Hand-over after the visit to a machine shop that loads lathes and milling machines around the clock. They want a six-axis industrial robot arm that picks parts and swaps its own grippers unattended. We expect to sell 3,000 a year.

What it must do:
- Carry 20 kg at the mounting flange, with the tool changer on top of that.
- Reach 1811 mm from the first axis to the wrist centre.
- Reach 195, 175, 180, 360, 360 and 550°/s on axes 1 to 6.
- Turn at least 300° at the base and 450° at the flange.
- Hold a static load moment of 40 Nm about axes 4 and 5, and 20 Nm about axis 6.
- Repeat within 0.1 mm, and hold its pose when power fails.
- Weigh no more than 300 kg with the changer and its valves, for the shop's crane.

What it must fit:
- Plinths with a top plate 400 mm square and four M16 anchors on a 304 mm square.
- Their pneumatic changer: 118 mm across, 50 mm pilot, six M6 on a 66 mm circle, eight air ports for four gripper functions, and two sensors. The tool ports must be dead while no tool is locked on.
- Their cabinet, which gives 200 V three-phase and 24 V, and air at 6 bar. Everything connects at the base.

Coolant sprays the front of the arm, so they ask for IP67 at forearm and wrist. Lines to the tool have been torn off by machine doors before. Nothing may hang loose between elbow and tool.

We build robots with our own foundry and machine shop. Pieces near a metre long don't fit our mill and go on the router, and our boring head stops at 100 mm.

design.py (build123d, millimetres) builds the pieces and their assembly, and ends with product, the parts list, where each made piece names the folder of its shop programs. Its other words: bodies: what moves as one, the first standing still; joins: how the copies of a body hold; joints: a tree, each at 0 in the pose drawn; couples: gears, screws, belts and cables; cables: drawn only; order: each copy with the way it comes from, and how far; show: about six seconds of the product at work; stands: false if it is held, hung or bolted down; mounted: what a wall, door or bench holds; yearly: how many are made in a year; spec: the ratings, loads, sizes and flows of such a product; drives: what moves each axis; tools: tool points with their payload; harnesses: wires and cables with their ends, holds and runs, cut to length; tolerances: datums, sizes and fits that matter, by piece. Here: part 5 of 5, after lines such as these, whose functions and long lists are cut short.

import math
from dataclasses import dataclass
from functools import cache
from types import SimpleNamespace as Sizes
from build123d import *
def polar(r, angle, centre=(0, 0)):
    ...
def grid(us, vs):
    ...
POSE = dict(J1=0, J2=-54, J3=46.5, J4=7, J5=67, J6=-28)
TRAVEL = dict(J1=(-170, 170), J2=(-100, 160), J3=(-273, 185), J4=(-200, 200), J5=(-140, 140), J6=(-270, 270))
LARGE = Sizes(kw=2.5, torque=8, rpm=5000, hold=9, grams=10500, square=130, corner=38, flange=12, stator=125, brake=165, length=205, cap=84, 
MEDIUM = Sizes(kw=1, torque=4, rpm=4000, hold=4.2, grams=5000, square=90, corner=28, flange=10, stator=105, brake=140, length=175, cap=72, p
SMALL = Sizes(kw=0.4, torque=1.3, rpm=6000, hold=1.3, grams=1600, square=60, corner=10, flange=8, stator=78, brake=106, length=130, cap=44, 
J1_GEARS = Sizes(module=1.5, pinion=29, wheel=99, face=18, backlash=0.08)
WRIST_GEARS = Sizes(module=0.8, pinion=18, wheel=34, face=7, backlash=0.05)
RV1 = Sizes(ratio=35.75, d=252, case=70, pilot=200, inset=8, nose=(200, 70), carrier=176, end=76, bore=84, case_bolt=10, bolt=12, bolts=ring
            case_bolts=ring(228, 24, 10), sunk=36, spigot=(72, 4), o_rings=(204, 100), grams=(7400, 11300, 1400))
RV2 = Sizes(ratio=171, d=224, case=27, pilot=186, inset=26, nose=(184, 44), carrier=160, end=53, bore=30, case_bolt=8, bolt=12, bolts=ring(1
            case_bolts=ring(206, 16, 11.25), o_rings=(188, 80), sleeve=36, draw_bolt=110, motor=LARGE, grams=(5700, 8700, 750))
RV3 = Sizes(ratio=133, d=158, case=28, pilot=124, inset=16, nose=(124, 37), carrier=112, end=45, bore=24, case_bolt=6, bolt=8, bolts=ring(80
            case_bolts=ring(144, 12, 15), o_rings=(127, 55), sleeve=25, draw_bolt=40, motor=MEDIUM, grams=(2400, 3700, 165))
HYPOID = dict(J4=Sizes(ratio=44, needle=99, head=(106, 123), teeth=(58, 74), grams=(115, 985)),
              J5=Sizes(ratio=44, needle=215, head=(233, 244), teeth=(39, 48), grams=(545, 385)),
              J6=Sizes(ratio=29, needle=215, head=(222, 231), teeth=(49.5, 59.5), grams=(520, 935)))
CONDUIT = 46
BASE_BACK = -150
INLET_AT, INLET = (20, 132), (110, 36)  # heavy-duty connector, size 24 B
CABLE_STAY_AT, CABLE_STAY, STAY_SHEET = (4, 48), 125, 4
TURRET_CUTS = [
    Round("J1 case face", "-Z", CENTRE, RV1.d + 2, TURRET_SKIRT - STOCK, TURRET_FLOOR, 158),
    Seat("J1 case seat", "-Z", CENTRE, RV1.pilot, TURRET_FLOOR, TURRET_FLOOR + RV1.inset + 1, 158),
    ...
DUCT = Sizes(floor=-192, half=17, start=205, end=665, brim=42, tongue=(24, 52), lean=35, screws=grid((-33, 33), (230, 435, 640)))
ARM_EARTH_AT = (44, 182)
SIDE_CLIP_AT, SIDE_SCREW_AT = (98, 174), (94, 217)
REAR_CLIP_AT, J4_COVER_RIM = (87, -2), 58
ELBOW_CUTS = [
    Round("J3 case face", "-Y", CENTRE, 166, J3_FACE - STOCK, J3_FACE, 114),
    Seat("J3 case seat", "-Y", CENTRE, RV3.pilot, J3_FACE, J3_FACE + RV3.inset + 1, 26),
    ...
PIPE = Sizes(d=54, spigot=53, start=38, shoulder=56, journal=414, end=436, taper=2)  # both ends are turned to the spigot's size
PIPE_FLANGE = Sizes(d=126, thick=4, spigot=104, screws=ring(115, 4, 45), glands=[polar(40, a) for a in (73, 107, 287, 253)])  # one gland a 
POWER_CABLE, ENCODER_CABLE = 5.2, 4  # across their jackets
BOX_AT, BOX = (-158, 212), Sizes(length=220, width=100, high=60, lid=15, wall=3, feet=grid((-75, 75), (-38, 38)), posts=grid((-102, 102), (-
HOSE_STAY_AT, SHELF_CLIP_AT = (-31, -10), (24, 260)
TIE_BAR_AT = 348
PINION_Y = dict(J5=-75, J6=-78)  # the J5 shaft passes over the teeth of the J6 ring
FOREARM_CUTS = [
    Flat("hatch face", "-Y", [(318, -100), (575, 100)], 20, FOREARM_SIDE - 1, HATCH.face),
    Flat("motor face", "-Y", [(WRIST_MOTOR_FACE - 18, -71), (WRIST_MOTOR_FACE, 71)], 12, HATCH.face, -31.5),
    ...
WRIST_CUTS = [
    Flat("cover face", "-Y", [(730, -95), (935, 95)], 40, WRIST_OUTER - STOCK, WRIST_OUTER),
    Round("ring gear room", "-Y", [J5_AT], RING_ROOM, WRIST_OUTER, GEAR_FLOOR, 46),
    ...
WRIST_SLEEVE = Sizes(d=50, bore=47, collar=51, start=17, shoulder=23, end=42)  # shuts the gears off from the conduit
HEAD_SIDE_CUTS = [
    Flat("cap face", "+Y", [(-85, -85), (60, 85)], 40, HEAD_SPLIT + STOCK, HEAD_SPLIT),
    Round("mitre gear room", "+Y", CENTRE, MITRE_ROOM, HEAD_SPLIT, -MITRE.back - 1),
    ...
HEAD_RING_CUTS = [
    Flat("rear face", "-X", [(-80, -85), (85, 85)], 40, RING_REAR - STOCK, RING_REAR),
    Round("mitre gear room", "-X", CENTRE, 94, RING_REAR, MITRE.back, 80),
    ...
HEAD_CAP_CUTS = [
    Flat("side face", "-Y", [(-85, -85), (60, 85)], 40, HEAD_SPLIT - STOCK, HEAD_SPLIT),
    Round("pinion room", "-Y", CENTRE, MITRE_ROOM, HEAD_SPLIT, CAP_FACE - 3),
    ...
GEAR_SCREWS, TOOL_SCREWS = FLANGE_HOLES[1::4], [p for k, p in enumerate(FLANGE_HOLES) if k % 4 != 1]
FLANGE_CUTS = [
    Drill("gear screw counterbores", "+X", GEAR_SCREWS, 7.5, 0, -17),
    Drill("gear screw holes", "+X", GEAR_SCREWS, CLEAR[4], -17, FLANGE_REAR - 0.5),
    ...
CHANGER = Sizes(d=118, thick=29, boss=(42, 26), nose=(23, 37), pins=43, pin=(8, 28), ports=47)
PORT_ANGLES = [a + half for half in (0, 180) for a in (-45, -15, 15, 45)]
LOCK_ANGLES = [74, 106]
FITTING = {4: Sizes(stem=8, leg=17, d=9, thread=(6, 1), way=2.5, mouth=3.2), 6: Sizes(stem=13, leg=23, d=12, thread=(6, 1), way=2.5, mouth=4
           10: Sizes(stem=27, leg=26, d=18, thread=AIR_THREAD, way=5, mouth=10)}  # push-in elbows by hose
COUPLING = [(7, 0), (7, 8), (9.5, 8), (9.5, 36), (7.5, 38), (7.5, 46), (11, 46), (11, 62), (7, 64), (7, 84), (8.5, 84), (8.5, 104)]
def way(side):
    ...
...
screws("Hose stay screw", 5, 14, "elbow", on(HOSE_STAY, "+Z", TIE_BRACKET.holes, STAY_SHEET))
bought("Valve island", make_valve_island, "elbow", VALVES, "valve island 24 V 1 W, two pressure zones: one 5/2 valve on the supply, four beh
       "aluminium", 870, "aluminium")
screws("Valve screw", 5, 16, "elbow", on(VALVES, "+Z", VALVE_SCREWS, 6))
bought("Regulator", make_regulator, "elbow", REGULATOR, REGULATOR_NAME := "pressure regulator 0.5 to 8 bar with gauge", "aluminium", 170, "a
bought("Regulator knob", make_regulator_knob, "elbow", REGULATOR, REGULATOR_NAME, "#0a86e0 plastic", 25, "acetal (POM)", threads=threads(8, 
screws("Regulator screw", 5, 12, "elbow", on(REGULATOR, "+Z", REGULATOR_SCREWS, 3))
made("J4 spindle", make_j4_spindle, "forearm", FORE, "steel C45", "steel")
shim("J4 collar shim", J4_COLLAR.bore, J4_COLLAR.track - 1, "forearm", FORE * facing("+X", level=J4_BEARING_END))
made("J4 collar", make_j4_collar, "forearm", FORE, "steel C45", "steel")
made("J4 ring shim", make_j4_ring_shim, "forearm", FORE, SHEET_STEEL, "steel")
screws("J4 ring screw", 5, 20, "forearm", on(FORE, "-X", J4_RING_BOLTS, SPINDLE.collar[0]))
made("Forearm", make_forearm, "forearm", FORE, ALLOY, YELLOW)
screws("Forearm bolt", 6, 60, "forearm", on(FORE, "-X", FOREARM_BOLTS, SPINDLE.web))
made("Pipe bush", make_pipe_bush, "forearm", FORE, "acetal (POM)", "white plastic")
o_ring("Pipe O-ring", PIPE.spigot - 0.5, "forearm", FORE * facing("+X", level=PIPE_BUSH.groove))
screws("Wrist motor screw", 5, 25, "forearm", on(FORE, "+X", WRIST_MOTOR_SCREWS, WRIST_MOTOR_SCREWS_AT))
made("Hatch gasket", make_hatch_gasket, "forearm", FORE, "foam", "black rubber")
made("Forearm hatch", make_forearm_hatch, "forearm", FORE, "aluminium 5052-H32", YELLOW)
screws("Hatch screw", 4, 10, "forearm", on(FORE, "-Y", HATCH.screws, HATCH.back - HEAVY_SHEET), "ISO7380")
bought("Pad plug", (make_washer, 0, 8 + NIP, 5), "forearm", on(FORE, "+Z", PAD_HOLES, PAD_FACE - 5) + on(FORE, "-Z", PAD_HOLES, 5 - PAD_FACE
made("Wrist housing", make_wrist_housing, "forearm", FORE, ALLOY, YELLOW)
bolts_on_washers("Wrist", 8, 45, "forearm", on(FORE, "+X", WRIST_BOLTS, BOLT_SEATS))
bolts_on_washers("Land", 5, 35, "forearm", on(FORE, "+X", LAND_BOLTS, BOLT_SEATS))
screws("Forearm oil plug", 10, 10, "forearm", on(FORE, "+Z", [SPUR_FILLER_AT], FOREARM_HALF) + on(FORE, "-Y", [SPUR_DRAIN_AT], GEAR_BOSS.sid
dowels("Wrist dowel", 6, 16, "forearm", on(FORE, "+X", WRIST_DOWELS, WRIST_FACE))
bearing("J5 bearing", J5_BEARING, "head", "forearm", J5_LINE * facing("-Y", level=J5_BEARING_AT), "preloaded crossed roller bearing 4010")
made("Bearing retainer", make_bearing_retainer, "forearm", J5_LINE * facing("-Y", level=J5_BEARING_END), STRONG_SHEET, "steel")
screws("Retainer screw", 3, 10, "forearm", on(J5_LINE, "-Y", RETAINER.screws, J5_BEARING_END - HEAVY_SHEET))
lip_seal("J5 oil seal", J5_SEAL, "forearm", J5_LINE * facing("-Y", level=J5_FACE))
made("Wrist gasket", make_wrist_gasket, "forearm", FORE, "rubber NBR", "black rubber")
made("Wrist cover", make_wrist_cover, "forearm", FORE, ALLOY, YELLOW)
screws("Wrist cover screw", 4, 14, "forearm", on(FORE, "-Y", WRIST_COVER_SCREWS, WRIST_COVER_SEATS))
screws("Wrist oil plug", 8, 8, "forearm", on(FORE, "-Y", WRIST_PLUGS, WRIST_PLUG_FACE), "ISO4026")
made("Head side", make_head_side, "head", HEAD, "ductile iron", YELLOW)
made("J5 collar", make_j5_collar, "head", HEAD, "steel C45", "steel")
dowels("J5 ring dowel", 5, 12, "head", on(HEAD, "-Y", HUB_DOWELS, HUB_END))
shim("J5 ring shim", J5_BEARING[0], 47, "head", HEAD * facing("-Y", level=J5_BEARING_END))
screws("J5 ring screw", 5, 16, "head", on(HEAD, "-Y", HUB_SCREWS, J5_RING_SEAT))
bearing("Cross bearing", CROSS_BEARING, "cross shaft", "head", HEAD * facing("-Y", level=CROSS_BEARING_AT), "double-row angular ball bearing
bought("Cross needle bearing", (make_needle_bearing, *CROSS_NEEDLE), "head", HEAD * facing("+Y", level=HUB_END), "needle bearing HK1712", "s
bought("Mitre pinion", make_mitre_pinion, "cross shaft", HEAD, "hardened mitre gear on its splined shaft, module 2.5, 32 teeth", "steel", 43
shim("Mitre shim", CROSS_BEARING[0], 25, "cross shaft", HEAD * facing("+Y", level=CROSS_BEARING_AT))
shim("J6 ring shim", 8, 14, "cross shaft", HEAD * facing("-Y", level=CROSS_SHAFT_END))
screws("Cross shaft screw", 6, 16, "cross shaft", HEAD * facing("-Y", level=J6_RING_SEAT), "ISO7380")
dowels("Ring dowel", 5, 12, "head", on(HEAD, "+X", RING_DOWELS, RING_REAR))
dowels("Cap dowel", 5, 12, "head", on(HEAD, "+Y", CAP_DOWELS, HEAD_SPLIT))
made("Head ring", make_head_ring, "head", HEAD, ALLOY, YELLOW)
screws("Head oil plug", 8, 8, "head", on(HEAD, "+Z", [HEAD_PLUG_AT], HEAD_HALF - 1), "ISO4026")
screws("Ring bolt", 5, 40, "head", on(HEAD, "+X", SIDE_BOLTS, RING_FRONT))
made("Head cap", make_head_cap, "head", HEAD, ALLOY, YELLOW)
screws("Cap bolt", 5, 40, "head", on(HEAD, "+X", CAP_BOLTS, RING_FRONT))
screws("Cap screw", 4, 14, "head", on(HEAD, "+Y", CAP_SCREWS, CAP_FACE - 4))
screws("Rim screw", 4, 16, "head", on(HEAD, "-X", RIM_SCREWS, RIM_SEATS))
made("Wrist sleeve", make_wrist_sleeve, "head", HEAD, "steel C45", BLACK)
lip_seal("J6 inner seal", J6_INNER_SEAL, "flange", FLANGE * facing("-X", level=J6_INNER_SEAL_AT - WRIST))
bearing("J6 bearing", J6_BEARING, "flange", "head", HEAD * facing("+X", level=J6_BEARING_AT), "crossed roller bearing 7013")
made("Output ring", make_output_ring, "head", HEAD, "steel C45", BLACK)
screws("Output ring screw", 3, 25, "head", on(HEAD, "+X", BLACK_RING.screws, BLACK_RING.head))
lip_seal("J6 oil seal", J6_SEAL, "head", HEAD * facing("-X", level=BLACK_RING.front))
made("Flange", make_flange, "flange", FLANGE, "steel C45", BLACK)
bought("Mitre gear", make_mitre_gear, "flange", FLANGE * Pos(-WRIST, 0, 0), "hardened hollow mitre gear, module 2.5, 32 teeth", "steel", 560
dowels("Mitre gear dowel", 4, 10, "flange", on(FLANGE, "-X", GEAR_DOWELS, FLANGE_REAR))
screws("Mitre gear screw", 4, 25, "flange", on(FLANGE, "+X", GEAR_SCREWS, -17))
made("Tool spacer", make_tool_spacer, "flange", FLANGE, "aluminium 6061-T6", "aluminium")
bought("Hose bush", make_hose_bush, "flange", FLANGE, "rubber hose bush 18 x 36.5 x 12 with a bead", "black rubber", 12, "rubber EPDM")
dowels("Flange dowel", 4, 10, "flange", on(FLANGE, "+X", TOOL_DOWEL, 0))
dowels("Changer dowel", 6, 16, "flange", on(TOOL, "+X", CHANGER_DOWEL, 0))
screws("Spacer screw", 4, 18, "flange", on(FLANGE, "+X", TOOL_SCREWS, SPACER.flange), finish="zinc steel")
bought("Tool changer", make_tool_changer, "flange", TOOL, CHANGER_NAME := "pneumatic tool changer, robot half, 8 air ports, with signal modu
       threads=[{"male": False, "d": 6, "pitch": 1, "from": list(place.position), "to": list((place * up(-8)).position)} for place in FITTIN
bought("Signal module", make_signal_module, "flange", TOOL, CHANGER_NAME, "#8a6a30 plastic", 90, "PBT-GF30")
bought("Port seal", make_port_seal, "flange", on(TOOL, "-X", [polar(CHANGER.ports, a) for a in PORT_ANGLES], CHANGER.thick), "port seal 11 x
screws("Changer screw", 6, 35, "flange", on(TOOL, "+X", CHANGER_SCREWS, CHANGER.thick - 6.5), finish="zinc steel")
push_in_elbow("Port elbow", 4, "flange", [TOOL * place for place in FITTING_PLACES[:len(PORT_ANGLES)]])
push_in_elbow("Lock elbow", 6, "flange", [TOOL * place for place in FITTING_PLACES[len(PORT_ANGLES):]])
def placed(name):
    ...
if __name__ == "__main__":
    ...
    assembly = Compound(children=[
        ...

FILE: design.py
        *placed("Tool pipe"),  # Tool pipe
        *placed("Pipe flange screw"),  # Pipe flange screw
        *placed("Cable gland"),  # Cable gland
        *placed("Encoder gland"),  # Encoder gland
        *placed("Oil glass"),  # Oil glass
        *placed("J4 drain plug"),  # J4 drain plug
        *placed("J4 filler plug"),  # J4 filler plug
        *placed("Tie mount"),  # Tie mount
        *placed("Tie mount screw"),  # Tie mount screw
        *placed("Blanking screw"),  # Blanking screw
        *placed("Cover post"),  # Cover post
        *placed("Post screw"),  # Post screw
        *placed("Elbow cover"),  # Elbow cover
        *placed("Elbow cover sleeve"),  # Elbow cover sleeve
        *placed("Elbow cover screw"),  # Elbow cover screw
        *placed("Elbow guard"),  # Elbow guard
        *placed("Guard screw"),  # Guard screw
        *placed("Signal socket"),  # Signal socket
        *placed("Socket nut"),  # Socket nut
        *placed("Supply elbow"),  # Supply elbow
        *placed("Air coupling"),  # Air coupling
        *placed("Equipment plate"),  # Equipment plate
        *placed("Plate screw"),  # Plate screw
        *placed("Equipment box"),  # Equipment box
        *placed("Box lid"),  # Box lid
        *placed("Box screw"),  # Box screw
        *placed("Lid screw"),  # Lid screw
        *placed("Box grommet"),  # Box grommet
        *placed("Signal board"),  # Signal board
        *placed("Signal board screw"),  # Signal board screw
        *placed("Plate tie mount"),  # Plate tie mount
        *placed("Plate tie mount screw"),  # Plate tie mount screw
        *placed("Hose stay screw"),  # Hose stay screw
        *placed("Valve island"),  # Valve island
        *placed("Valve screw"),  # Valve screw
        *placed("Regulator"),  # Regulator
        *placed("Regulator knob"),  # Regulator knob
        *placed("Regulator screw"),  # Regulator screw
        *placed("J4 spindle"),  # J4 spindle
        *placed("J4 collar shim"),  # J4 collar shim
        *placed("J4 collar"),  # J4 collar
        *placed("J4 ring shim"),  # J4 ring shim
        *placed("J4 ring screw"),  # J4 ring screw
        *placed("Forearm"),  # Forearm
        *placed("Forearm bolt"),  # Forearm bolt
        *placed("Pipe bush"),  # Pipe bush
        *placed("Pipe O-ring"),  # Pipe O-ring
        *placed("Wrist motor screw"),  # Wrist motor screw
        *placed("Hatch gasket"),  # Hatch gasket
        *placed("Forearm hatch"),  # Forearm hatch
        *placed("Hatch screw"),  # Hatch screw
        *placed("Pad plug"),  # Pad plug
        *placed("Wrist housing"),  # Wrist housing
        *placed("Wrist bolt"),  # Wrist bolt
        *placed("Wrist washer"),  # Wrist washer
        *placed("Land bolt"),  # Land bolt
        *placed("Land washer"),  # Land washer
        *placed("Forearm oil plug"),  # Forearm oil plug
        *placed("Wrist dowel"),  # Wrist dowel
        *placed("J5 bearing inner ring"),  # J5 bearing inner ring
        *placed("J5 bearing outer ring"),  # J5 bearing outer ring
        *placed("Bearing retainer"),  # Bearing retainer
        *placed("Retainer screw"),  # Retainer screw
        *placed("J5 oil seal"),  # J5 oil seal
        *placed("Wrist gasket"),  # Wrist gasket
        *placed("Wrist cover"),  # Wrist cover
        *placed("Wrist cover screw"),  # Wrist cover screw
        *placed("Wrist oil plug"),  # Wrist oil plug
        *placed("Head side"),  # Head side
        *placed("J5 collar"),  # J5 collar
        *placed("J5 ring dowel"),  # J5 ring dowel
        *placed("J5 ring shim"),  # J5 ring shim
        *placed("J5 ring screw"),  # J5 ring screw
        *placed("Cross bearing inner ring"),  # Cross bearing inner ring
        *placed("Cross bearing outer ring"),  # Cross bearing outer ring
        *placed("Cross needle bearing"),  # Cross needle bearing
        *placed("Mitre pinion"),  # Mitre pinion
        *placed("Mitre shim"),  # Mitre shim
        *placed("J6 ring shim"),  # J6 ring shim
        *placed("Cross shaft screw"),  # Cross shaft screw
        *placed("Ring dowel"),  # Ring dowel
        *placed("Cap dowel"),  # Cap dowel
        *placed("Head ring"),  # Head ring
        *placed("Head oil plug"),  # Head oil plug
        *placed("Ring bolt"),  # Ring bolt
        *placed("Head cap"),  # Head cap
        *placed("Cap bolt"),  # Cap bolt
        *placed("Cap screw"),  # Cap screw
        *placed("Rim screw"),  # Rim screw
        *placed("Wrist sleeve"),  # Wrist sleeve
        *placed("J6 inner seal"),  # J6 inner seal
        *placed("J6 bearing inner ring"),  # J6 bearing inner ring
        *placed("J6 bearing outer ring"),  # J6 bearing outer ring
        *placed("Output ring"),  # Output ring
        *placed("Output ring screw"),  # Output ring screw
        *placed("J6 oil seal"),  # J6 oil seal
        *placed("Flange"),  # Flange
        *placed("Mitre gear"),  # Mitre gear
        *placed("Mitre gear dowel"),  # Mitre gear dowel
        *placed("Mitre gear screw"),  # Mitre gear screw
        *placed("Tool spacer"),  # Tool spacer
        *placed("Hose bush"),  # Hose bush
        *placed("Flange dowel"),  # Flange dowel
        *placed("Changer dowel"),  # Changer dowel
        *placed("Spacer screw"),  # Spacer screw
        *placed("Tool changer"),  # Tool changer
        *placed("Signal module"),  # Signal module
        *placed("Port seal"),  # Port seal

        *placed("Changer screw"),  # Changer screw
        *placed("Port elbow"),  # Port elbow
        *placed("Lock elbow"),  # Lock elbow
    ])


# ================================================================ wiring
# The amplifiers, the brake relays and the two-channel stop circuit, which cuts the drives and drops the brakes, are in the cabinet.
#   200 V three-phase, an amplifier an axis: J1 and J2 12 A, J3 5 A, J4 to J6 2.6 A  robot connector > motor's power plug
#   24 V, a brake relay an axis, 1 A at most                                        robot connector > motor's power plug
#   24 V 0.25 A for the encoders, and a serial pair an axis                         robot connector > battery board
#   5.1 V 0.9 A from the board's converter, 4.9 V at the wrist, and those pairs     battery board > encoder cables
#   6 V 1 mA from the four cells                                                    battery board > encoder cables
#   the encoder cables' screens                                                     encoder > battery board > its standoffs > earthed panel
#   24 V fused at 1 A in the cabinet, six outputs, two inputs                       robot connector > signal board > valves, changer's sensors
#   24 V and one spare input                                                        robot connector > signal socket
#   air at 6 bar                                                                    base union > elbow union > regulator > valves > changer
# RO1 to RO4 work the tool valves and RO5 the changer's lock. RO6 opens the shut-off valve, only while a tool is locked on.
AXIS_NAMES = list(POSE)
MOTOR_WIRES = {LARGE.square: ("M23 6", "M12 8", "AWG14", 12, 1), MEDIUM.square: ("M17 6", "M12 8", "AWG20", 5, 0.6), SMALL.square: ("Micro-Fit 2x3", "JST PA 6", "AWG22", 2.6, 0.35)}
VALVE_NETS = ["RO1", "RO2", "RO3", "RO4", "RO5", "RO6", "GND"]
SENSOR_NETS = ["+24V_S", "GND", "RI1", "RI2"]
TOOL_NETS = ["+24V", "GND", *VALVE_NETS[:-1], *SENSOR_NETS[2:]]
SPARE_NETS = ["+24V", "GND", "RI3"]
COLOURS = ["red", "black", "white", "green", "yellow", "blue", "grey", "brown", "violet", "pink"]
SLEEVE = "grey sleeve 36"
CONDUIT_WAY = {(PIPE.end, 0, 0): (1, 0, 0), (600, 10, 28): (1, 0, 0.22), (715, 6, 46): (1, -0.05, 0)}  # in the forearm: place and direction


def encoder_nets(axis):
    return ["+5V", "0V", f"{axis}_SD", f"{axis}_NSD", "+6V", "SCREEN"]


CONTROLLER_PINS = ["+24V_E", "0V", *(net for axis in AXIS_NAMES for net in encoder_nets(axis)[2:4])]


def point(frame, *at):
    return [round(v, 3) for v in (frame * Pos(*at or (0, 0, 0))).position]


def points(frame, *places):
    return [point(frame, *at) for at in places]


def along(frame, side):
    to = way(side) if isinstance(side, str) else Vector(*side).normalized()
    return [round(v, 6) for v in (frame * Pos(to)).position - frame.position]


def lead_end(copy, by, frame, at=(), out="+Z", **words):
    return {"on": copy, "by": by, "at": point(frame, *at), "out": along(frame, out), **words}


def hold(frame, at, side, **words):
    return {"at": point(frame, *at), "along": along(frame, side), **words}


def cable(kind, d, start, end, nets, amps, first_pin=1):
    return {"kind": kind, "d": d, "from": start, "to": end, "cores": [[net, str(first_pin + k), str(k + 1), COLOURS[k], amps] for k, net in enumerate(nets)]}


def braided(*via):
    return {"via": list(via), "cover": "grey braid"}


def hose(d, start, end):
    return {"kind": f"yellow PU hose {d}x{d * 0.75 - 0.5:g}", "d": d, "from": start, "to": end}


def motor_leads(axis):
    """Net, wire and current of each pin of the motor's power plug."""
    *_, size, amps, brake_amps = MOTOR_WIRES[MOTORS[axis][0].square]
    phases = [(f"{axis}_{phase}", f"{size} {colour} PTFE", amps) for phase, colour in zip("UVW", ("red", "white", "black"))]
    return phases + [("PE", f"{size} green-yellow PTFE", 0), (f"{axis}_BRAKE", "AWG24 blue PTFE", brake_amps), ("BRAKE_0V", "AWG24 grey PTFE", brake_amps)]


def motor_ends(axis, **words):
    m, case, *_ = MOTORS[axis]
    words |= {"exit": along(case, {"J1": "+Z", "J2": "-Z", "J3": "-Y"}[axis])} if m.sockets else {"row": along(case, "+Y")}
    return {f"{axis} {end}": lead_end(f"{axis} motor {part}-1", plug, case * mouth, keyed="axis label and length", **words)
            for end, part, plug, mouth in zip(("power", "encoder"), ("brake", "encoder"), MOTOR_WIRES[m.square], motor_sockets(m))}


def motor_wires(axis, start, first_pin, end):
    return [[net, f"{start}.{first_pin + k}", f"{end}.{k + 1}", wire, load] for k, (net, wire, load) in enumerate(motor_leads(axis))]


def encoder_cable(axis, start, first_pin, end):
    return cable("3x2x0.14 screened robot cable", ENCODER_CABLE, start, end, encoder_nets(axis), 0.15, first_pin)


def power_cable(axis, start, first_pin, end):
    """Phases, earth and brake of a wrist motor, all insulated for 600 V, in one oil-proof jacket."""
    return {"kind": "6x0.34 600 V robot cable", "d": POWER_CABLE, "from": start, "to": end,
            "cores": [[net, str(first_pin + k), str(k + 1), wire.split()[1], amps] for k, (net, wire, amps) in enumerate(motor_leads(axis))]}


def wrist_plugs(mate, out):
    """The four sealed plug pairs behind the elbow guard at which the forearm's harness parts from the arm's; those for power are M-coded, for 630 V."""
    return {name: {"by": plug, "at": point(ELBOW, x, 74, z), "out": along(ELBOW, out), "body": "elbow", "mates": f"{mate}.{name}", "keyed": "axis label"}
            for axis, z in (("J5", 68), ("J6", 48)) for name, plug, x in ((f"{axis} power plug", "M12 power 6", 86), (f"{axis} encoder plug", "M12 8", 67))}


def arm_harness():
    ends = {"inlet": lead_end("Connector hood-1", "heavy-duty 66", INLET_PLACE, (0, 0, -8), "-Z", drawn="Robot connector-1", amps=16),
            "earth": lead_end("Earth screw-1", "ring M5", BASE, (BASE_BACK, *EARTH_AT), "+Y", row=along(BASE, "+X")),
            "arm earth": lead_end("Arm earth screw-1", "ring M6", ARM, spot("Y", ARM_EARTH_AT, DUCT_FACE), "-Z", row=along(ARM, "-Y")),
            "serial": {"board": "Battery board-1", "ref": "J2"}, "encoders 1": {"board": "Battery board-1", "ref": "J3"}, "encoders 2": {"board": "Battery board-1", "ref": "J4"},
            "air in": lead_end("Air union-1", "fitting", AIR_INLET, (0, 0, -15), "-Z"), "air out": lead_end("Air outlet-1", "fitting", AIR_OUTLET, (0, 0, -15), "-Z"),
            "spare": lead_end("Signal socket-1", "solder", EE_SOCKET, (0, 0, -8), "-Z"), "tool": {"board": "Signal board-1", "ref": "J1", "fitted_in_place": True},
            **wrist_plugs("Forearm", "-Y")}
    wires, cables = [], []
    for k, axis in enumerate(AXIS_NAMES):
        if axis in PINION_Y:
            cables.append(power_cable(axis, "inlet", 6 * k + 1, f"{axis} power plug"))
        else:
            ends |= motor_ends(axis)
            wires += motor_wires(axis, "inlet", 6 * k + 1, f"{axis} power")
        cables.append(encoder_cable(axis, f"encoders {k // 3 + 1}", 6 * (k % 3) + 1, f"{axis} encoder" + " plug" * (axis in PINION_Y)))
    wires += [["PE", "inlet.65", "earth.1", "AWG14 green-yellow"], ["PE", "inlet.66", "arm earth.1", "AWG14 green-yellow PTFE"]]
    wires += [[net, f"inlet.{36 + pin}", f"serial.{pin}", f"AWG26 {COLOURS[(pin - 1) % 2 + 2 * (pin > 2)]}", 0.25 if pin < 3 else 0.05] for pin, net in enumerate(CONTROLLER_PINS, 1)]
    cables += [cable("10x0.14 robot cable", 5, "inlet", "tool", TOOL_NETS, 0.35, 51), cable("3x0.14 robot cable", 3.6, "inlet", "spare", SPARE_NETS, 0.2, 61), hose(6, "air in", "air out")]
    holds = {"stay": hold(STAY_PLACE, (12, 0, CABLE_STAY - 18), "+Z", tie="Cable stay-1"),
             "tube": hold(TWIST_STAY, (11, 0, CABLE_STAY - 12), "+Z", tie="Cable stay-2"), "turret": hold(LOOP_BRACKET, (11, 0, 28), "+Z", tie="Tie bracket-1"),
             **{name: hold(ARM * tie, (0, 12, 0), "+Z", tie="Arm cover-1") for name, tie in zip(("duct low", "duct high"), DUCT_TIES)},
             "guard": hold(ELBOW, (210, -2, 60), (-0.5, 0.75, -0.42), tie="Elbow guard-1"), "elbow": hold(ELBOW, (130, 8, 12), (-1, 0, -0.4)),
             "plate": hold(ELBOW, (SHELF_CLIP_AT[0], SHELF_CLIP_AT[1] - 14, SHELF_TOP + 10), "-X", tie="Plate tie mount-1"),
             "box": hold(BOX_PLACE, (BOX.length / 2, *BOX_INLET[0]), "-X", by="Box grommet-3")}
    runs = [braided("inlet", 205, *points(BASE, (-85, 38, 105), (-100, 42, 60), (-80, 14, 34)), "stay"), ["inlet", 105, "earth"], {"via": ["inlet", 130, "serial"], "cover": "twisted"},
            *([end, length, point(BASE, -82, -22, 38), "stay"] for end, length in (("encoders 1", 135), ("encoders 2", 112), ("air in", 200))),
            ["stay", 507, *points(BASE, (-5, 0, 46), (16, 0, 100), (7, 0, 215), (3, 0, 330)), "tube"],  # J1 twists the 410 that stand upright
            braided("tube", 190, *points(TURRET, (14, -4, 540), (22, -6, 578), (2, -8, 600)), "J1 power"), ["tube", 205, *points(TURRET, (20, 8, 545), (34, 14, 590), (10, 20, 618)), "J1 encoder"],
            *(braided("tube", length, *points(TURRET, (12, 8, 535), (34, 22, 535), (40, 18, 470), (60, -2, 420), (120, 0, 396), (x, 60, 394)), f"J2 {end}")
              for end, length, x in (("power", 465, 150), ("encoder", 520, 125))),
            braided("tube", 338, *points(TURRET, (12, -10, 532), (12, -36, 550), (10, -62, 520), (8, -70, 445), (6, -88, 400), (8, -120, 374)), "turret"),
            {"via": ["turret", 468, *points(TURRET, (40, -245, 325), (85, -305, 350), (100, -325, 450), (70, -295, 555)), "duct low"], "cover": SLEEVE},
            braided("duct low", 574, *points(ARM, *((0, DUCT.floor - 14, z) for z in (DUCT.start, DUCT.end))), "duct high"), ["duct low", 85, "arm earth"],
            {"via": ["duct high", 674, *points(ELBOW, (45, -285, -5), (130, -300, 25), (210, -275, 60), (215, -180, 103), (235, -70, 98)), "guard"], "cover": SLEEVE},
            ["guard", 105, "elbow"], ["elbow", 180, "spare"], ["elbow", 175, "air out"],
            *(braided("elbow", length, *points(ELBOW, (70, -3, -42), (30, y - 45, -95), (-25, y, -112)), f"J3 {end}") for end, length, y in (("power", 295, 70), ("encoder", 325, 100))),
            *(["elbow", length, *points(ELBOW, (84, 18, -20), (90, y - 12, -55)), f"J4 {end}"] for end, length, y in (("power", 146, 45), ("encoder", 160, 65))),
            ["elbow", 435, *points(ELBOW, (48, 48, 24), (16, 150, 72), (66, 238, 125)), "plate", 82, "box", 146, "tool"],
            *(["elbow", length, plug] for plug, length in zip(wrist_plugs("Forearm", "-Y"), (125, 127, 104, 107)))]
    return {"name": "Arm", "after": "Signal board screw-4", "ends": ends, "holds": holds, "runs": runs, "wires": wires, "cables": cables}


def forearm_harness():
    """Outside the elbow four jacketed cables share a sleeve, and each has its own gland. Behind the glands the power cores go on in braid, to twist with J4."""
    ends, wires, cables = wrist_plugs("Arm", "+Y"), [], []
    holds = {"sleeve": hold(ELBOW, (76, 140, 118), (0.1, -0.3, 1)), "side": hold(ELBOW, (SIDE_CLIP_AT[0] - 14, 120, SIDE_CLIP_AT[1]), "+Z", tie="Tie mount-1"),
             "rear": hold(J4_LINE, (J4_COVER_RIM - 14, REAR_CLIP_AT[0], REAR_CLIP_AT[1] - 14), "-Y", tie="Tie mount-2")}
    runs = [*([plug, length, "sleeve"] for plug, length in zip(ends, (68, 69, 94, 95))),
            {"via": ["sleeve", 62, "side", 108, *points(J4_LINE, (72, 126, -36), (50, 114, -20)), "rear"], "cover": "sleeve"}]
    for k, ((axis, lead), (y, z), length) in enumerate(zip(grid(PINION_Y, ("power", "encoder")), PIPE_FLANGE.glands, (150, 180, 135, 170))):
        socket, power = f"{axis} {lead}", lead == "power"
        plug, gland, jacket, bar = (f"{socket} {part}" for part in ("plug", "gland", "jacket", "bar"))
        ends |= motor_ends(axis, fitted_in_place=True)
        holds[gland] = hold(J4_LINE, (PIPE_FLANGE_BACK - 5, y, z), "+X", by=f"{'Cable' if power else 'Encoder'} gland-{k // 2 + 1}")
        holds[bar] = hold(FORE, (TIE_BAR_AT, -42 if power else -54, math.copysign(40, z)), "+X", tie="Forearm-1")
        twist = points(FORE, (150, y / 2 - 4, z * 0.8), (220, y / 2 - 4, z * 0.8), (275, y / 2 + 14, z * 1.15))
        runs += [["rear", length, point(J4_LINE, 6, y + 28, z), gland], [bar, 100, socket]]
        if power:
            ends[jacket] = hold(J4_LINE, (66, y, z), "+X", by="strip", body="elbow")
            runs += [[gland, 25, jacket], braided(jacket, 339, *twist, bar)]
            cables.append(power_cable(axis, plug, 1, jacket))
            wires += motor_wires(axis, jacket, 1, socket)
        else:
            runs.append([gland, 365, *twist, bar])
            cables.append(encoder_cable(axis, plug, 1, socket))
    return {"name": "Forearm", "after": "Encoder gland-2", "ends": ends, "holds": holds, "runs": runs, "wires": wires, "cables": cables}


def cabinet_lead(name, kind, d, y, length, **words):
    return {"name": f"{name} lead", "runs": [["hood", length, "cabinet"]], "cables": [{"kind": kind, "d": d, "from": "hood", "to": "cabinet", **words}],
            "ends": {"hood": lead_end("Connector hood-1", "lead", INLET_PLACE, (y, 0, 122)), "cabinet": {"by": "open", "at": point(BASE, -600, INLET_AT[0] + y, 13), "out": along(BASE, "+X")}}}


def power_cores():
    """J1, J2 and the frame earths have 4 mm2, J3 has 1.5, the rest 1."""
    leads = [(net, {"AWG14": 4, "AWG20": 1.5}.get(wire.split()[0], 1), amps) for axis in AXIS_NAMES for net, wire, amps in motor_leads(axis)] + [("PE", 4, 0)] * 2
    return [[net, str(pin), str(pin), f"{'green-yellow' if net == 'PE' else 'black'} {size} mm2", amps] for pin, (net, size, amps) in zip([*range(1, 37), 65, 66], leads)]


def tool_harness():
    ends = {"sensors": {"board": "Signal board-1", "ref": "J3", "fitted_in_place": True},
            "module": lead_end("Signal module-1", "M8 4", TOOL * MODULE_SOCKET, exit=along(TOOL, "-X"), fitted_in_place=True)}
    holds = {"box": hold(BOX_PLACE, (BOX_ENTRIES[1][0], -BOX.width / 2, BOX_ENTRIES[1][1]), "-Y", by="Box grommet-2"),
             "rear": hold(J4_LINE, (HOSE_STAY_AT[0] + 11, 0, 10), "+X", tie="Cable stay-3"), "spacer": hold(FLANGE, (6, 0, 0), "+X", by="Hose bush-1")}
    runs = [["sensors", 63, "box", 230, "rear"], {"via": ["rear", 968, *points(FORE, (300, 0, 0), *CONDUIT_WAY), *points(HEAD, (20, 0, 0)), "spacer"], "cover": "braid"},
            ["spacer", 215, *points(FLANGE, (55, 0, -26)), "module"]]
    cables = [cable("4x0.14 robot cable", 5, "sensors", "module", SENSOR_NETS, 0.1)]
    for k, (port, place, angle) in enumerate(zip(VALVE_PORTS, FITTING_PLACES, PORT_ANGLES + LOCK_ANGLES), 1):
        copy, d = (f"Port elbow-{k}", 4) if k <= len(PORT_ANGLES) else (f"Lock elbow-{k - len(PORT_ANGLES)}", 6)
        window = 90 if d == 6 else 180 * round(angle / 180)
        ends[f"valve {k}"] = lead_end("Valve island-1", "fitting", VALVES, (52, *port), "+X")
        ends[f"port {k}"] = lead_end(copy, "fitting", TOOL * place, (-FITTING[d].leg, 0, FITTING[d].stem), "-X")
        runs += [[f"valve {k}", 130 + 10 * (k % 2), "rear"], ["spacer", 167, point(FLANGE, 62, *polar(21, window + (angle - window) / 5)), f"port {k}"]]
        cables.append(hose(d, f"valve {k}", f"port {k}"))
    return {"name": "Tool", "after": "Arm cover-1", "ends": ends, "holds": holds, "runs": runs, "cables": cables}


HARNESSES = [
    arm_harness(), forearm_harness(), tool_harness(),
    {"name": "Cells", "after": "Union nut-1", "runs": [["holder", 115, "board"]],
     "ends": {"holder": lead_end("Battery holder-1", "lead", BATTERY_PLACE, (0, -20, -50), "-Z"), "board": {"board": "Battery board-1", "ref": "J1"}},
     "wires": [["BAT", "holder.1", "board.1", "AWG24 red", 0.01], ["0V", "holder.2", "board.2", "AWG24 black", 0.01]]},
    {"name": "Valves", "after": "Arm cover-1", "runs": [["board", 63, "box", 85, "valves"]],
     "ends": {"board": {"board": "Signal board-1", "ref": "J2", "fitted_in_place": True}, "valves": lead_end("Valve island-1", "M12 8", VALVES * facing("+Y", VALVE_SOCKET, 52))},
     "holds": {"box": hold(BOX_PLACE, (BOX_ENTRIES[0][0], -BOX.width / 2, BOX_ENTRIES[0][1]), "-Y", by="Box grommet-1")},
     "cables": [cable("7x0.14 cable", 5, "board", "valves", VALVE_NETS, 0.25)]},
    {"name": "Air supply", "runs": [["coupling", 345, *points(ELBOW, (72, 178, 195), (30, 115, 255), (-15, 95, 210)), "regulator"]], "cables": [hose(8, "coupling", "regulator")],
     "ends": {"coupling": lead_end("Air coupling-1", "fitting", AIR_COUPLING * up(COUPLING[-1][1])), "regulator": lead_end("Regulator-1", "fitting", REGULATOR, (0, -32, 30), "-Y")}},
    {"name": "Valve air", "runs": [["regulator", 320, *points(ELBOW, (-35, 200, 245), (-95, 135, 235)), "valves"]], "cables": [hose(6, "regulator", "valves")],
     "ends": {"regulator": lead_end("Regulator-1", "fitting", REGULATOR, (0, 26, 50)), "valves": lead_end("Valve island-1", "fitting", VALVES * facing("+Y", VALVE_INLET, 52))}},
    cabinet_lead("Power", "38x1 screened cable", 23, 24, 360, cores=power_cores()), cabinet_lead("Signal", "30x0.25 screened cable", 16, -24, 360)]

# ================================================================ the product
def copies(*names):
    """Every copy of these pieces; a numbered name stands for itself."""
    return [copy for name in names for copy in ([f"{name}-{k + 1}" for k in range(len(COPIES[name]))] if name in COPIES else [name])]


def place_of(copy):
    name, _, number = copy.rpartition("-")
    return COPIES[name][int(number) - 1][1]


def put(frame, side, travel, *names):
    return {"put": copies(*names), "from": along(frame, side), "travel": travel}


def each(*names, travel=60):
    """Steps for copies that come in along their own axes, one for each direction."""
    ways = {}
    for copy in copies(*names):
        ways.setdefault((copy.rpartition("-")[0], *along(place_of(copy), "+Z")), []).append(copy)
    return [{"put": same, "from": list(key[1:]), "travel": travel} for key, same in ways.items()]


def aside(name, first, *steps):
    return {"group": name, "steps": [{"put": copies(*first)}, *steps]}


def with_nuts(copy, *numbers):
    return aside(f"{copy} with nuts", [copy], *each(*(f"Clinch nut-{n}" for n in numbers), travel=20))


def motor(axis):
    return [f"{axis} motor {part}" for part in ("stator", "rotor", "brake", "encoder")]


def rings(name, number=1):
    return [f"{name} inner ring-{number}", f"{name} outer ring-{number}"]


def reducer_group(axis, *parts):
    case = REDUCERS[axis][1]
    return aside(f"{axis} reducer", [f"{axis} reducer {part}" for part in ("case", "carrier", *parts)], put(case, "-Z", 140, f"{axis} case O-ring"), put(case, "+Z", 20, f"{axis} carrier O-ring"))


def geared_motor_group(axis):
    return aside(f"{axis} motor", motor(axis), *each(f"{axis} reducer input", f"{axis} draw bolt", travel=130))


def wrist_motor_group(axis, n):
    return aside(f"{axis} motor", motor(axis), put(MOTORS[axis][2], "-Z", 40, f"Wrist pinion-{n}"), *each(f"Pinion screw-{n}"))


def pinion_steps(axis, n):
    shaft = PINIONS[axis]
    return [put(shaft, "-Z", 260, f"Needle bearing-{n}"),
            aside(f"{axis} shaft", [f"{axis} hypoid pinion"], put(shaft, "-Z", 50, f"Pinion shim-{n}"), put(shaft, "-Z", 50, *rings("Pinion bearing", n))),
            put(shaft, "-Z", 260, f"@{axis} shaft"), *each(f"Pinion keeper-{n}", f"Keeper screw-{2 * n - 1}", f"Keeper screw-{2 * n}", travel=80)]


def wheel_steps(axis, n):
    key = {"put": [f"Wheel key-{n}"], "path": [[4 * v for v in along(PINIONS[axis], "+X")], [260 * v for v in along(PINIONS[axis], "-Z")]]}
    return [key, put(PINIONS[axis], "-Z", 260, f"Wrist wheel-{n}"), *each(f"Wheel washer-{n}", f"Wheel screw-{n}")]


ORDER = [
    {"put": ["Base-1"]}, put(BASE, "+Z", 60, "Cable tube"), *each("J1 stop screw"),
    reducer_group("J1", "input"),
    aside("J1 unit", ["@J1 reducer"], put(BASE, "+Z", 80, "Centre gear"), *each("Centre gear screw"), put(BASE, "+Z", 60, *rings("Centre bearing"))),
    aside("turret", ["Turret"], put(TURRET, "-Z", 90, "J1 oil seal"), put(TURRET, "-Z", 120, "@J1 unit"), *each("J1 lower case bolt", "J1 case bolt", travel=100)),
    put(BASE, "+Z", 200, "@turret"), *each("J1 carrier bolt", travel=280),
    aside("J1 motor", motor("J1"), put(TURRET, "-Z", 70, "J1 pinion"), *each("J1 pinion washer", "J1 pinion screw")),
    *each("J1 motor O-ring"), put(TURRET, "+Z", 360, "@J1 motor"), *each("J1 motor screw", travel=280),
    *each("Stop block dowel"), put(TURRET, "-X", 60, "Stop block"), *each("Stop block screw", "Turret grease plug", "Tie bracket", "Tie bracket screw", "Cable stay-2", "Twist stay screw"),
    reducer_group("J2"), put(TURRET, "-Y", 220, "@J2 reducer"), *each("J2 case bolt"), put(TURRET, "+Y", 150, "J2 oil seal"),
    with_nuts("Cover stay-1", 1), put(TURRET, "+Z", 140, "@Cover stay-1 with nuts"), *each("Stay screw", travel=140),
    geared_motor_group("J2"), put(TURRET, "+Y", 280, "@J2 motor"), *each("J2 motor screw", travel=220),
    put(ARM, "-Y", 160, "Upper arm"), *each("J2 carrier bolt", travel=120), *each("Bumper", "Bumper screw", "Arm grease plug", "Arm earth screw"),
    aside("elbow", ["Elbow housing"],
          reducer_group("J3"), put(ELBOW, "-Y", 60, "@J3 reducer"), *each("J3 case bolt"), put(ELBOW, "+Y", 60, "J3 oil seal"),
          put(ELBOW, "-X", 300, "J4 front seal"), put(ELBOW, "-X", 300, *rings("J4 bearing")), *each("J4 retainer", "J4 retainer screw", travel=300),
          aside("spindle", ["J4 spindle"], put(FORE, "+X", 120, "J4 ring shim"), put(FORE, "+X", 120, "J4 ring gear"), *each("J4 ring screw"), put(FORE, "-X", 40, *rings("J4 rear bearing"))),
          put(ELBOW, "-X", 320, "@spindle"), put(ELBOW, "+X", 40, "J4 collar shim"), put(ELBOW, "+X", 40, "J4 collar"),
          aside("J4 cover", ["J4 cover"], put(ELBOW, "+X", 40, "J4 rear seal")),
          put(ELBOW, "-X", 200, "@J4 cover"), *each("J4 cover screw"),
          *pinion_steps("J4", 1), *wheel_steps("J4", 1),
          aside("J4 drive", ["J4 motor plate"], wrist_motor_group("J4", 1), put(ELBOW, "-Z", 60, "@J4 motor"), *each("J4 motor screw", "Pinion seal-1")), *each("Motor plate dowel"),
          put(ELBOW, "-Z", 240, "@J4 drive"), *each("Motor plate screw", "Oil glass", "J3 grease plug", "J4 drain plug", "J4 filler plug", "Tie mount", "Tie mount screw", "Blanking screw")),
    put(ELBOW, "+Y", 120, "@elbow"), *each("J3 carrier bolt", travel=120),
    *(step for n in (1, 2) for step in (with_nuts(f"Cover post-{n}", 2 * n, 2 * n + 1), put(ELBOW, "+Y", 220, f"@Cover post-{n} with nuts"))),
    *each("Post screw", travel=220), geared_motor_group("J3"), put(ELBOW, "+Y", 280, "@J3 motor"), *each("J3 motor screw", travel=220),
    aside("forearm", ["Forearm"], aside("pipe bush", ["Pipe bush"], put(FORE, "-X", 20, "Pipe O-ring")), put(FORE, "-X", 260, "@pipe bush"),
          *(step for n, axis in ((2, "J5"), (3, "J6")) for step in
            (wrist_motor_group(axis, n), {"put": [f"@{axis} motor"], "path": [[travel * v for v in along(FORE, side)] for side, travel in (("-X", 8), ("-Y", 4), ("-X", 48), ("-Y", 100))]})),
          *each("Wrist motor screw", "Pinion seal-2", "Pinion seal-3", "Pad plug", "Wrist dowel", travel=80)),
    put(FORE, "+X", 60, "@forearm"), *each("Forearm bolt", travel=320),
    aside("pipe", ["Pipe flange"], put(ELBOW, "+X", 40, "Tool pipe")), put(ELBOW, "-X", 560, "@pipe"), *each("Pipe flange screw", "Cable gland", "Encoder gland"),
    aside("wrist", ["Wrist housing"],
          *pinion_steps("J5", 2), *pinion_steps("J6", 3), *wheel_steps("J5", 2), *wheel_steps("J6", 3),
          put(FORE, "-Y", 60, *rings("J5 bearing")), *each("Bearing retainer", "Retainer screw"), put(FORE, "+Y", 60, "J5 oil seal")),
    put(FORE, "+X", 60, "@wrist"), *each("Wrist washer", "Wrist bolt", "Land washer", "Land bolt", "Forearm oil plug"),
    aside("cross shaft", ["Mitre pinion"], put(HEAD, "-Y", 60, "Mitre shim"), put(HEAD, "-Y", 60, *rings("Cross bearing"))),
    aside("head side", ["Head side"], put(HEAD, "-Y", 40, "J5 collar"), put(HEAD, "-Y", 30, "Cross needle bearing"), put(HEAD, "+Y", 80, "@cross shaft"), *each("J5 ring dowel", "Ring dowel", "Cap dowel"),
          put(HEAD, "+Y", 60, "Head cap"), *each("Cap screw")),
    put(HEAD, "+Y", 160, "@head side"), put(HEAD, "-Y", 40, "J5 ring shim"), put(HEAD, "-Y", 40, "J5 ring gear"), *each("J5 ring screw"),
    put(HEAD, "-Y", 40, "J6 ring shim"), put(HEAD, "-Y", 40, "J6 ring gear"), *each("Cross shaft screw"),
    put(FORE, "-Y", 40, "Wrist gasket"), put(FORE, "-Y", 40, "Wrist cover"), *each("Wrist cover screw", "Wrist oil plug"),
    aside("J6 unit", ["Head ring"],
          aside("flange", ["Flange"], *each("Flange dowel"), put(HEAD, "-X", 30, *rings("J6 bearing")), *each("Mitre gear dowel"), put(HEAD, "-X", 30, "Mitre gear"), *each("Mitre gear screw", "J6 inner seal")),
          put(HEAD, "+X", 60, "@flange"), put(HEAD, "+X", 60, "Output ring"), *each("Output ring screw"), put(HEAD, "+X", 40, "J6 oil seal"), *each("Head oil plug")),
    put(HEAD, "+X", 80, "@J6 unit"), *each("Ring bolt", "Cap bolt", "Rim screw"), put(HEAD, "-X", 110, "Wrist sleeve"),
    aside("spacer", ["Tool spacer"], put(FLANGE, "-X", 30, "Hose bush"), *each("Changer dowel")), put(FLANGE, "+X", 30, "@spacer"),
    *({"put": [copy], "path": [[22 * v for v in along(FLANGE, "+X")], [90 * v for v in along(FLANGE, (0, *at))]]} for copy, at in zip(copies("Spacer screw"), TOOL_SCREWS)),
    put(FLANGE, "+X", 30, "Tool changer", "Signal module"),
    *each("Changer screw", "Port elbow", "Lock elbow"), put(FLANGE, "+X", 50, "Port seal"),
    put(ELBOW, "-X", 200, "Equipment plate"), *each("Plate screw", "Cable stay-3", "Hose stay screw", "Plate tie mount", "Plate tie mount screw", "Valve island", "Valve screw"), put(ELBOW, "+Z", 100, "Regulator", "Regulator knob"),
    *each("Regulator screw", "Equipment box", "Box screw", "Box grommet", "Signal board", "Signal board screw", travel=80),
    aside("panel", ["Connector panel"], put(BASE, "-X", 40, "Robot connector", "Connector hood"),
          *each("Connector screw", "Battery holder", "Holder screw", "Backup cell", "Battery lid", "Battery screw", "Cable stay-1", "Cable stay screw", "Earth screw",
                "Standoff", "Battery board", "Battery board screw", "Air union-1", "Union nut-1")),
    put(BASE, "-X", 120, "@panel"), *each("Panel screw"),
    put(ARM, "-Y", 60, "Arm cover"), *each("Arm cover screw"), put(FORE, "-Y", 40, "Hatch gasket"), put(FORE, "-Y", 40, "Forearm hatch"), *each("Hatch screw"),
    put(TURRET, "+Y", 260, "Shoulder cover"), *each("Shoulder cover sleeve", "Shoulder cover screw"),
    put(ELBOW, "+Y", 340, "Elbow cover"), *each("Elbow cover sleeve", "Elbow cover screw"),
    aside("guard", ["Elbow guard"], *each("Signal socket", "Socket nut", "Air outlet", "Union nut-2", "Supply elbow", "Air coupling", travel=30)),
    put(ELBOW, "+Y", 300, "@guard"), *each("Guard screw", "Box lid", "Lid screw"),
]
# Bearing rings, dowels and oil seals that are drawn size on size take their interference from their fits (k5, m6, the seal's oversize rim)
PRESSED = [("Hose bush-1", "Tool spacer-1"), ("Air coupling-1", "Supply elbow-1"), ("Cable tube-1", "Base-1"), ("Tool pipe-1", "Pipe flange-1"), ("Wrist sleeve-1", "Head cap-1"), ("J6 inner seal-1", "Mitre gear-1"),
           ("J1 oil seal-1", "Turret-1"), ("J2 oil seal-1", "Turret-1"), ("J3 oil seal-1", "Elbow housing-1"), ("J4 front seal-1", "Elbow housing-1"),
           ("J4 rear seal-1", "J4 cover-1"), ("J5 oil seal-1", "Wrist housing-1"), ("J6 oil seal-1", "Output ring-1"),
           ("Centre bearing inner ring-1", "Centre gear-1"), ("Pipe bush-1", "Forearm-1"), *zip(copies("Pinion seal"), ("J4 motor plate-1", "Forearm-1", "Forearm-1")),
           *((copy, "J4 spindle-1") for copy in copies("J4 bearing inner ring", "J4 rear bearing inner ring", "J4 collar")),
           *((copy, "Elbow housing-1") for copy in copies("J4 bearing outer ring", "Motor plate dowel")),
           *zip(copies("Needle bearing"), ("Elbow housing-1", "Wrist housing-1", "Wrist housing-1")), ("J5 bearing outer ring-1", "Wrist housing-1"),
           ("Cross bearing inner ring-1", "Mitre pinion-1"), *((copy, "Turret-1") for copy in copies("Stop block dowel")), ("Changer dowel-1", "Tool spacer-1"),
           *zip(copies("Clinch nut"), ("Cover stay-1", *sorted(copies("Cover post") * 2))),
           *((copy, "Head side-1") for copy in copies("J5 collar", "Cross bearing outer ring", "Cross needle bearing", "J5 bearing inner ring", "J5 ring dowel", "Ring dowel", "Cap dowel")),
           *((copy, "Flange-1") for copy in copies("Mitre gear dowel", "Flange dowel")),
           *((copy, "Forearm-1") for copy in copies("Wrist dowel", "Pad plug")), *((copy, "Tool changer-1") for copy in copies("Port seal"))]
LINKS = ["base", "turret", "upper arm", "elbow", "forearm", "head", "flange"]
BODIES = {body: [] for body in LINKS}
for name, entries in COPIES.items():
    for k, (body, _) in enumerate(entries):
        BODIES.setdefault(body, []).append(f"{name}-{k + 1}")


def hinge(name, parent, body, frame, side, **words):
    return {"name": name, "type": "hinge", "on": parent, "moves": body, "at": point(frame), "axis": along(frame, side), **words}


def couple(follows, drive, ratio, follower, driver, **words):
    return {"follows": follows, "drive": drive, "ratio": ratio, "between": [follower, driver], **words}


def dowel_holes(cuts, position=0.03):
    """The limits of a piece's paired dowel holes, and the zone that their axes lie in."""
    return {"features": [{"at": list(spot(cut.side, at, (cut.top + cut.floor) / 2)), "size": "H7", "position": position} for cut in cuts if "dowel holes" in cut.name for at in cut.at]}


# Each pair of dowel holes is reamed in one set-up on the mill, or, at the J1 stop, through the bushes of one jig
TOLERANCES = {"Turret": dowel_holes(TURRET_CUTS, 0.05), "Stop block": dowel_holes(STOP_HOLES, 0.05), "Elbow housing": dowel_holes(ELBOW_CUTS), "J4 motor plate": dowel_holes(J4_PLATE_CUTS),
              "Forearm": dowel_holes(FOREARM_CUTS), "Wrist housing": dowel_holes(WRIST_CUTS), "Head side": dowel_holes(HEAD_SIDE_CUTS), "Head ring": dowel_holes(HEAD_RING_CUTS),
              "Head cap": dowel_holes(HEAD_CAP_CUTS), "Flange": dowel_holes(FLANGE_CUTS)}
AXES = zip(POSE, LINKS, LINKS[1:], (TURRET, ARM, ELBOW, FORE, HEAD, FLANGE), ("+Z", "+Y", "+Y", "+X", "+Y", "+X"))

RATIOS = dict(J1=RV1.ratio * J1_GEARS.wheel / J1_GEARS.pinion, J2=RV2.ratio, J3=RV3.ratio, **{axis: h.ratio * WRIST_GEARS.wheel / WRIST_GEARS.pinion for axis, h in HYPOID.items()})
# The gearing's efficiency, the torque in N m to which the controller limits the joint, and degrees a second.
RATINGS = dict(J1=(0.8, 2000, 195), J2=(0.85, 2700, 175), J3=(0.85, 1020, 180), J4=(0.6, 130, 360), J5=(0.6, 130, 360), J6=(0.58, 60, 550))
product = {
    "name": "Six-axis industrial robot arm, 20 kg, 1811 mm",
    "yearly": 3000,
    "pieces": PIECES,
    "bodies": BODIES,
    # The screwed joints of the J4 cover, the J4 motor plate, the small motors, the wrist housing and the head have a film of flange sealant
    "joins": [[a, b, "press"] for a, b in PRESSED] + [[copy, "Equipment box-1", "snap"] for copy in copies("Box grommet")],
    # The controller counts J3 from the horizontal and keeps the links apart; here J3 has its whole range against the upper arm
    "joints": [*(hinge(*axis, range=[end - POSE[axis[0]] for end in TRAVEL[axis[0]]]) for axis in AXES),
               hinge("centre gear", "turret", "centre gear", CENTRE_GEAR, "+Z"), hinge("cross shaft", "head", "cross shaft", HEAD, "+Y"),
               *(hinge(f"{axis} rotor", body, f"{axis} rotor", rotor, "-Z") for axis, (_, _, rotor, body) in MOTORS.items()),
               *(hinge(f"{axis} shaft", MOTORS[axis][3], f"{axis} shaft", shaft, "+Z") for axis, shaft in PINIONS.items())],
    "couples": [couple("centre gear", "J1", RV1.ratio, "J1 reducer input-1", "J1 reducer carrier-1", unit=True),
                couple("J1 rotor", "centre gear", J1_GEARS.wheel / J1_GEARS.pinion, "J1 pinion-1", "Centre gear-1"),
                *(couple(f"{axis} rotor", axis, REDUCERS[axis][0].ratio, f"{axis} reducer input-1", f"{axis} reducer carrier-1", unit=True) for axis in ("J2", "J3")),
                couple("cross shaft", "J6", 1, "Mitre pinion-1", "Mitre gear-1"),
                *(couple(f"{axis} shaft", drive, HYPOID[axis].ratio, f"{axis} hypoid pinion-1", f"{axis} ring gear-1", unit=True) for axis, drive in zip(PINIONS, ("J4", "J5", "cross shaft"))),
                *(couple(f"{axis} rotor", f"{axis} shaft", -WRIST_GEARS.wheel / WRIST_GEARS.pinion, f"Wrist pinion-{k + 1}", f"Wrist wheel-{k + 1}") for k, axis in enumerate(PINIONS))],
    "drives": [{"joint": axis, "by": [f"{axis} motor stator-1", f"{axis} motor rotor-1"], "rated": round(MOTORS[axis][0].torque * RATIOS[axis] * efficiency),
                "peak": peak, "speed": speed, "brake": True, **({"with": "J5"} if axis == "J6" else {})}
               for axis, (efficiency, peak, speed) in RATINGS.items()],
    "tools": [{"on": "Flange-1", "at": point(FLANGE), "payload_kg": 20}],
    "harnesses": HARNESSES,
    "cables": [{"d": CONDUIT, "finish": "black plastic", "through": [*(["forearm", point(FORE, *at), along(FORE, to)] for at, to in CONDUIT_WAY.items()),
                                                                     ["head", point(HEAD, WRIST_SLEEVE.start, 0, 0), along(HEAD, "+X")]]}],
    "tolerances": TOLERANCES,
    "order": ORDER,
    "show": [{"move": {"J1": -45, "J2": 85, "J3": -25, "J4": -7, "J5": -30, "J6": 28}, "seconds": 1.5},
             {"move": {"J2": 102, "J3": -25, "J5": -47}, "seconds": 0.7},
             {"move": {"J2": 70, "J3": -45, "J5": 5}, "seconds": 0.8},
             {"move": {"J1": 70, "J2": 75, "J3": -60, "J4": 83, "J5": -20, "J6": 280}, "seconds": 1.8},
             {"move": {"J1": 0, "J2": 0, "J3": 0, "J4": 0, "J5": 0, "J6": 0}, "seconds": 1.6}],
    "stands": False,
    "mounted": ["Base-1"],
    "spec": {"grams": 258000,  # 250 kg, and an estimated 8 kg for the changer and the equipment behind the elbow
             "flows": [{"of": "air", "bar": 6, "in": point(AIR_INLET, 0, 0, 14), "out": point(REGULATOR, 0, -30, 30), "bore": 2},
                       {"of": "air", "bar": 6, "in": point(AIR_OUTLET, 0, 0, -13), "out": point(AIR_COUPLING, 0, 0, COUPLING[-1][1] - 2), "bore": 2},
                       {"of": "air", "bar": 6, "in": point(VALVES, 50, *VALVE_PORTS[0]), "out": point(TOOL, CHANGER.thick - 2, *polar(CHANGER.ports, PORT_ANGLES[0])), "bore": 2}]},
}
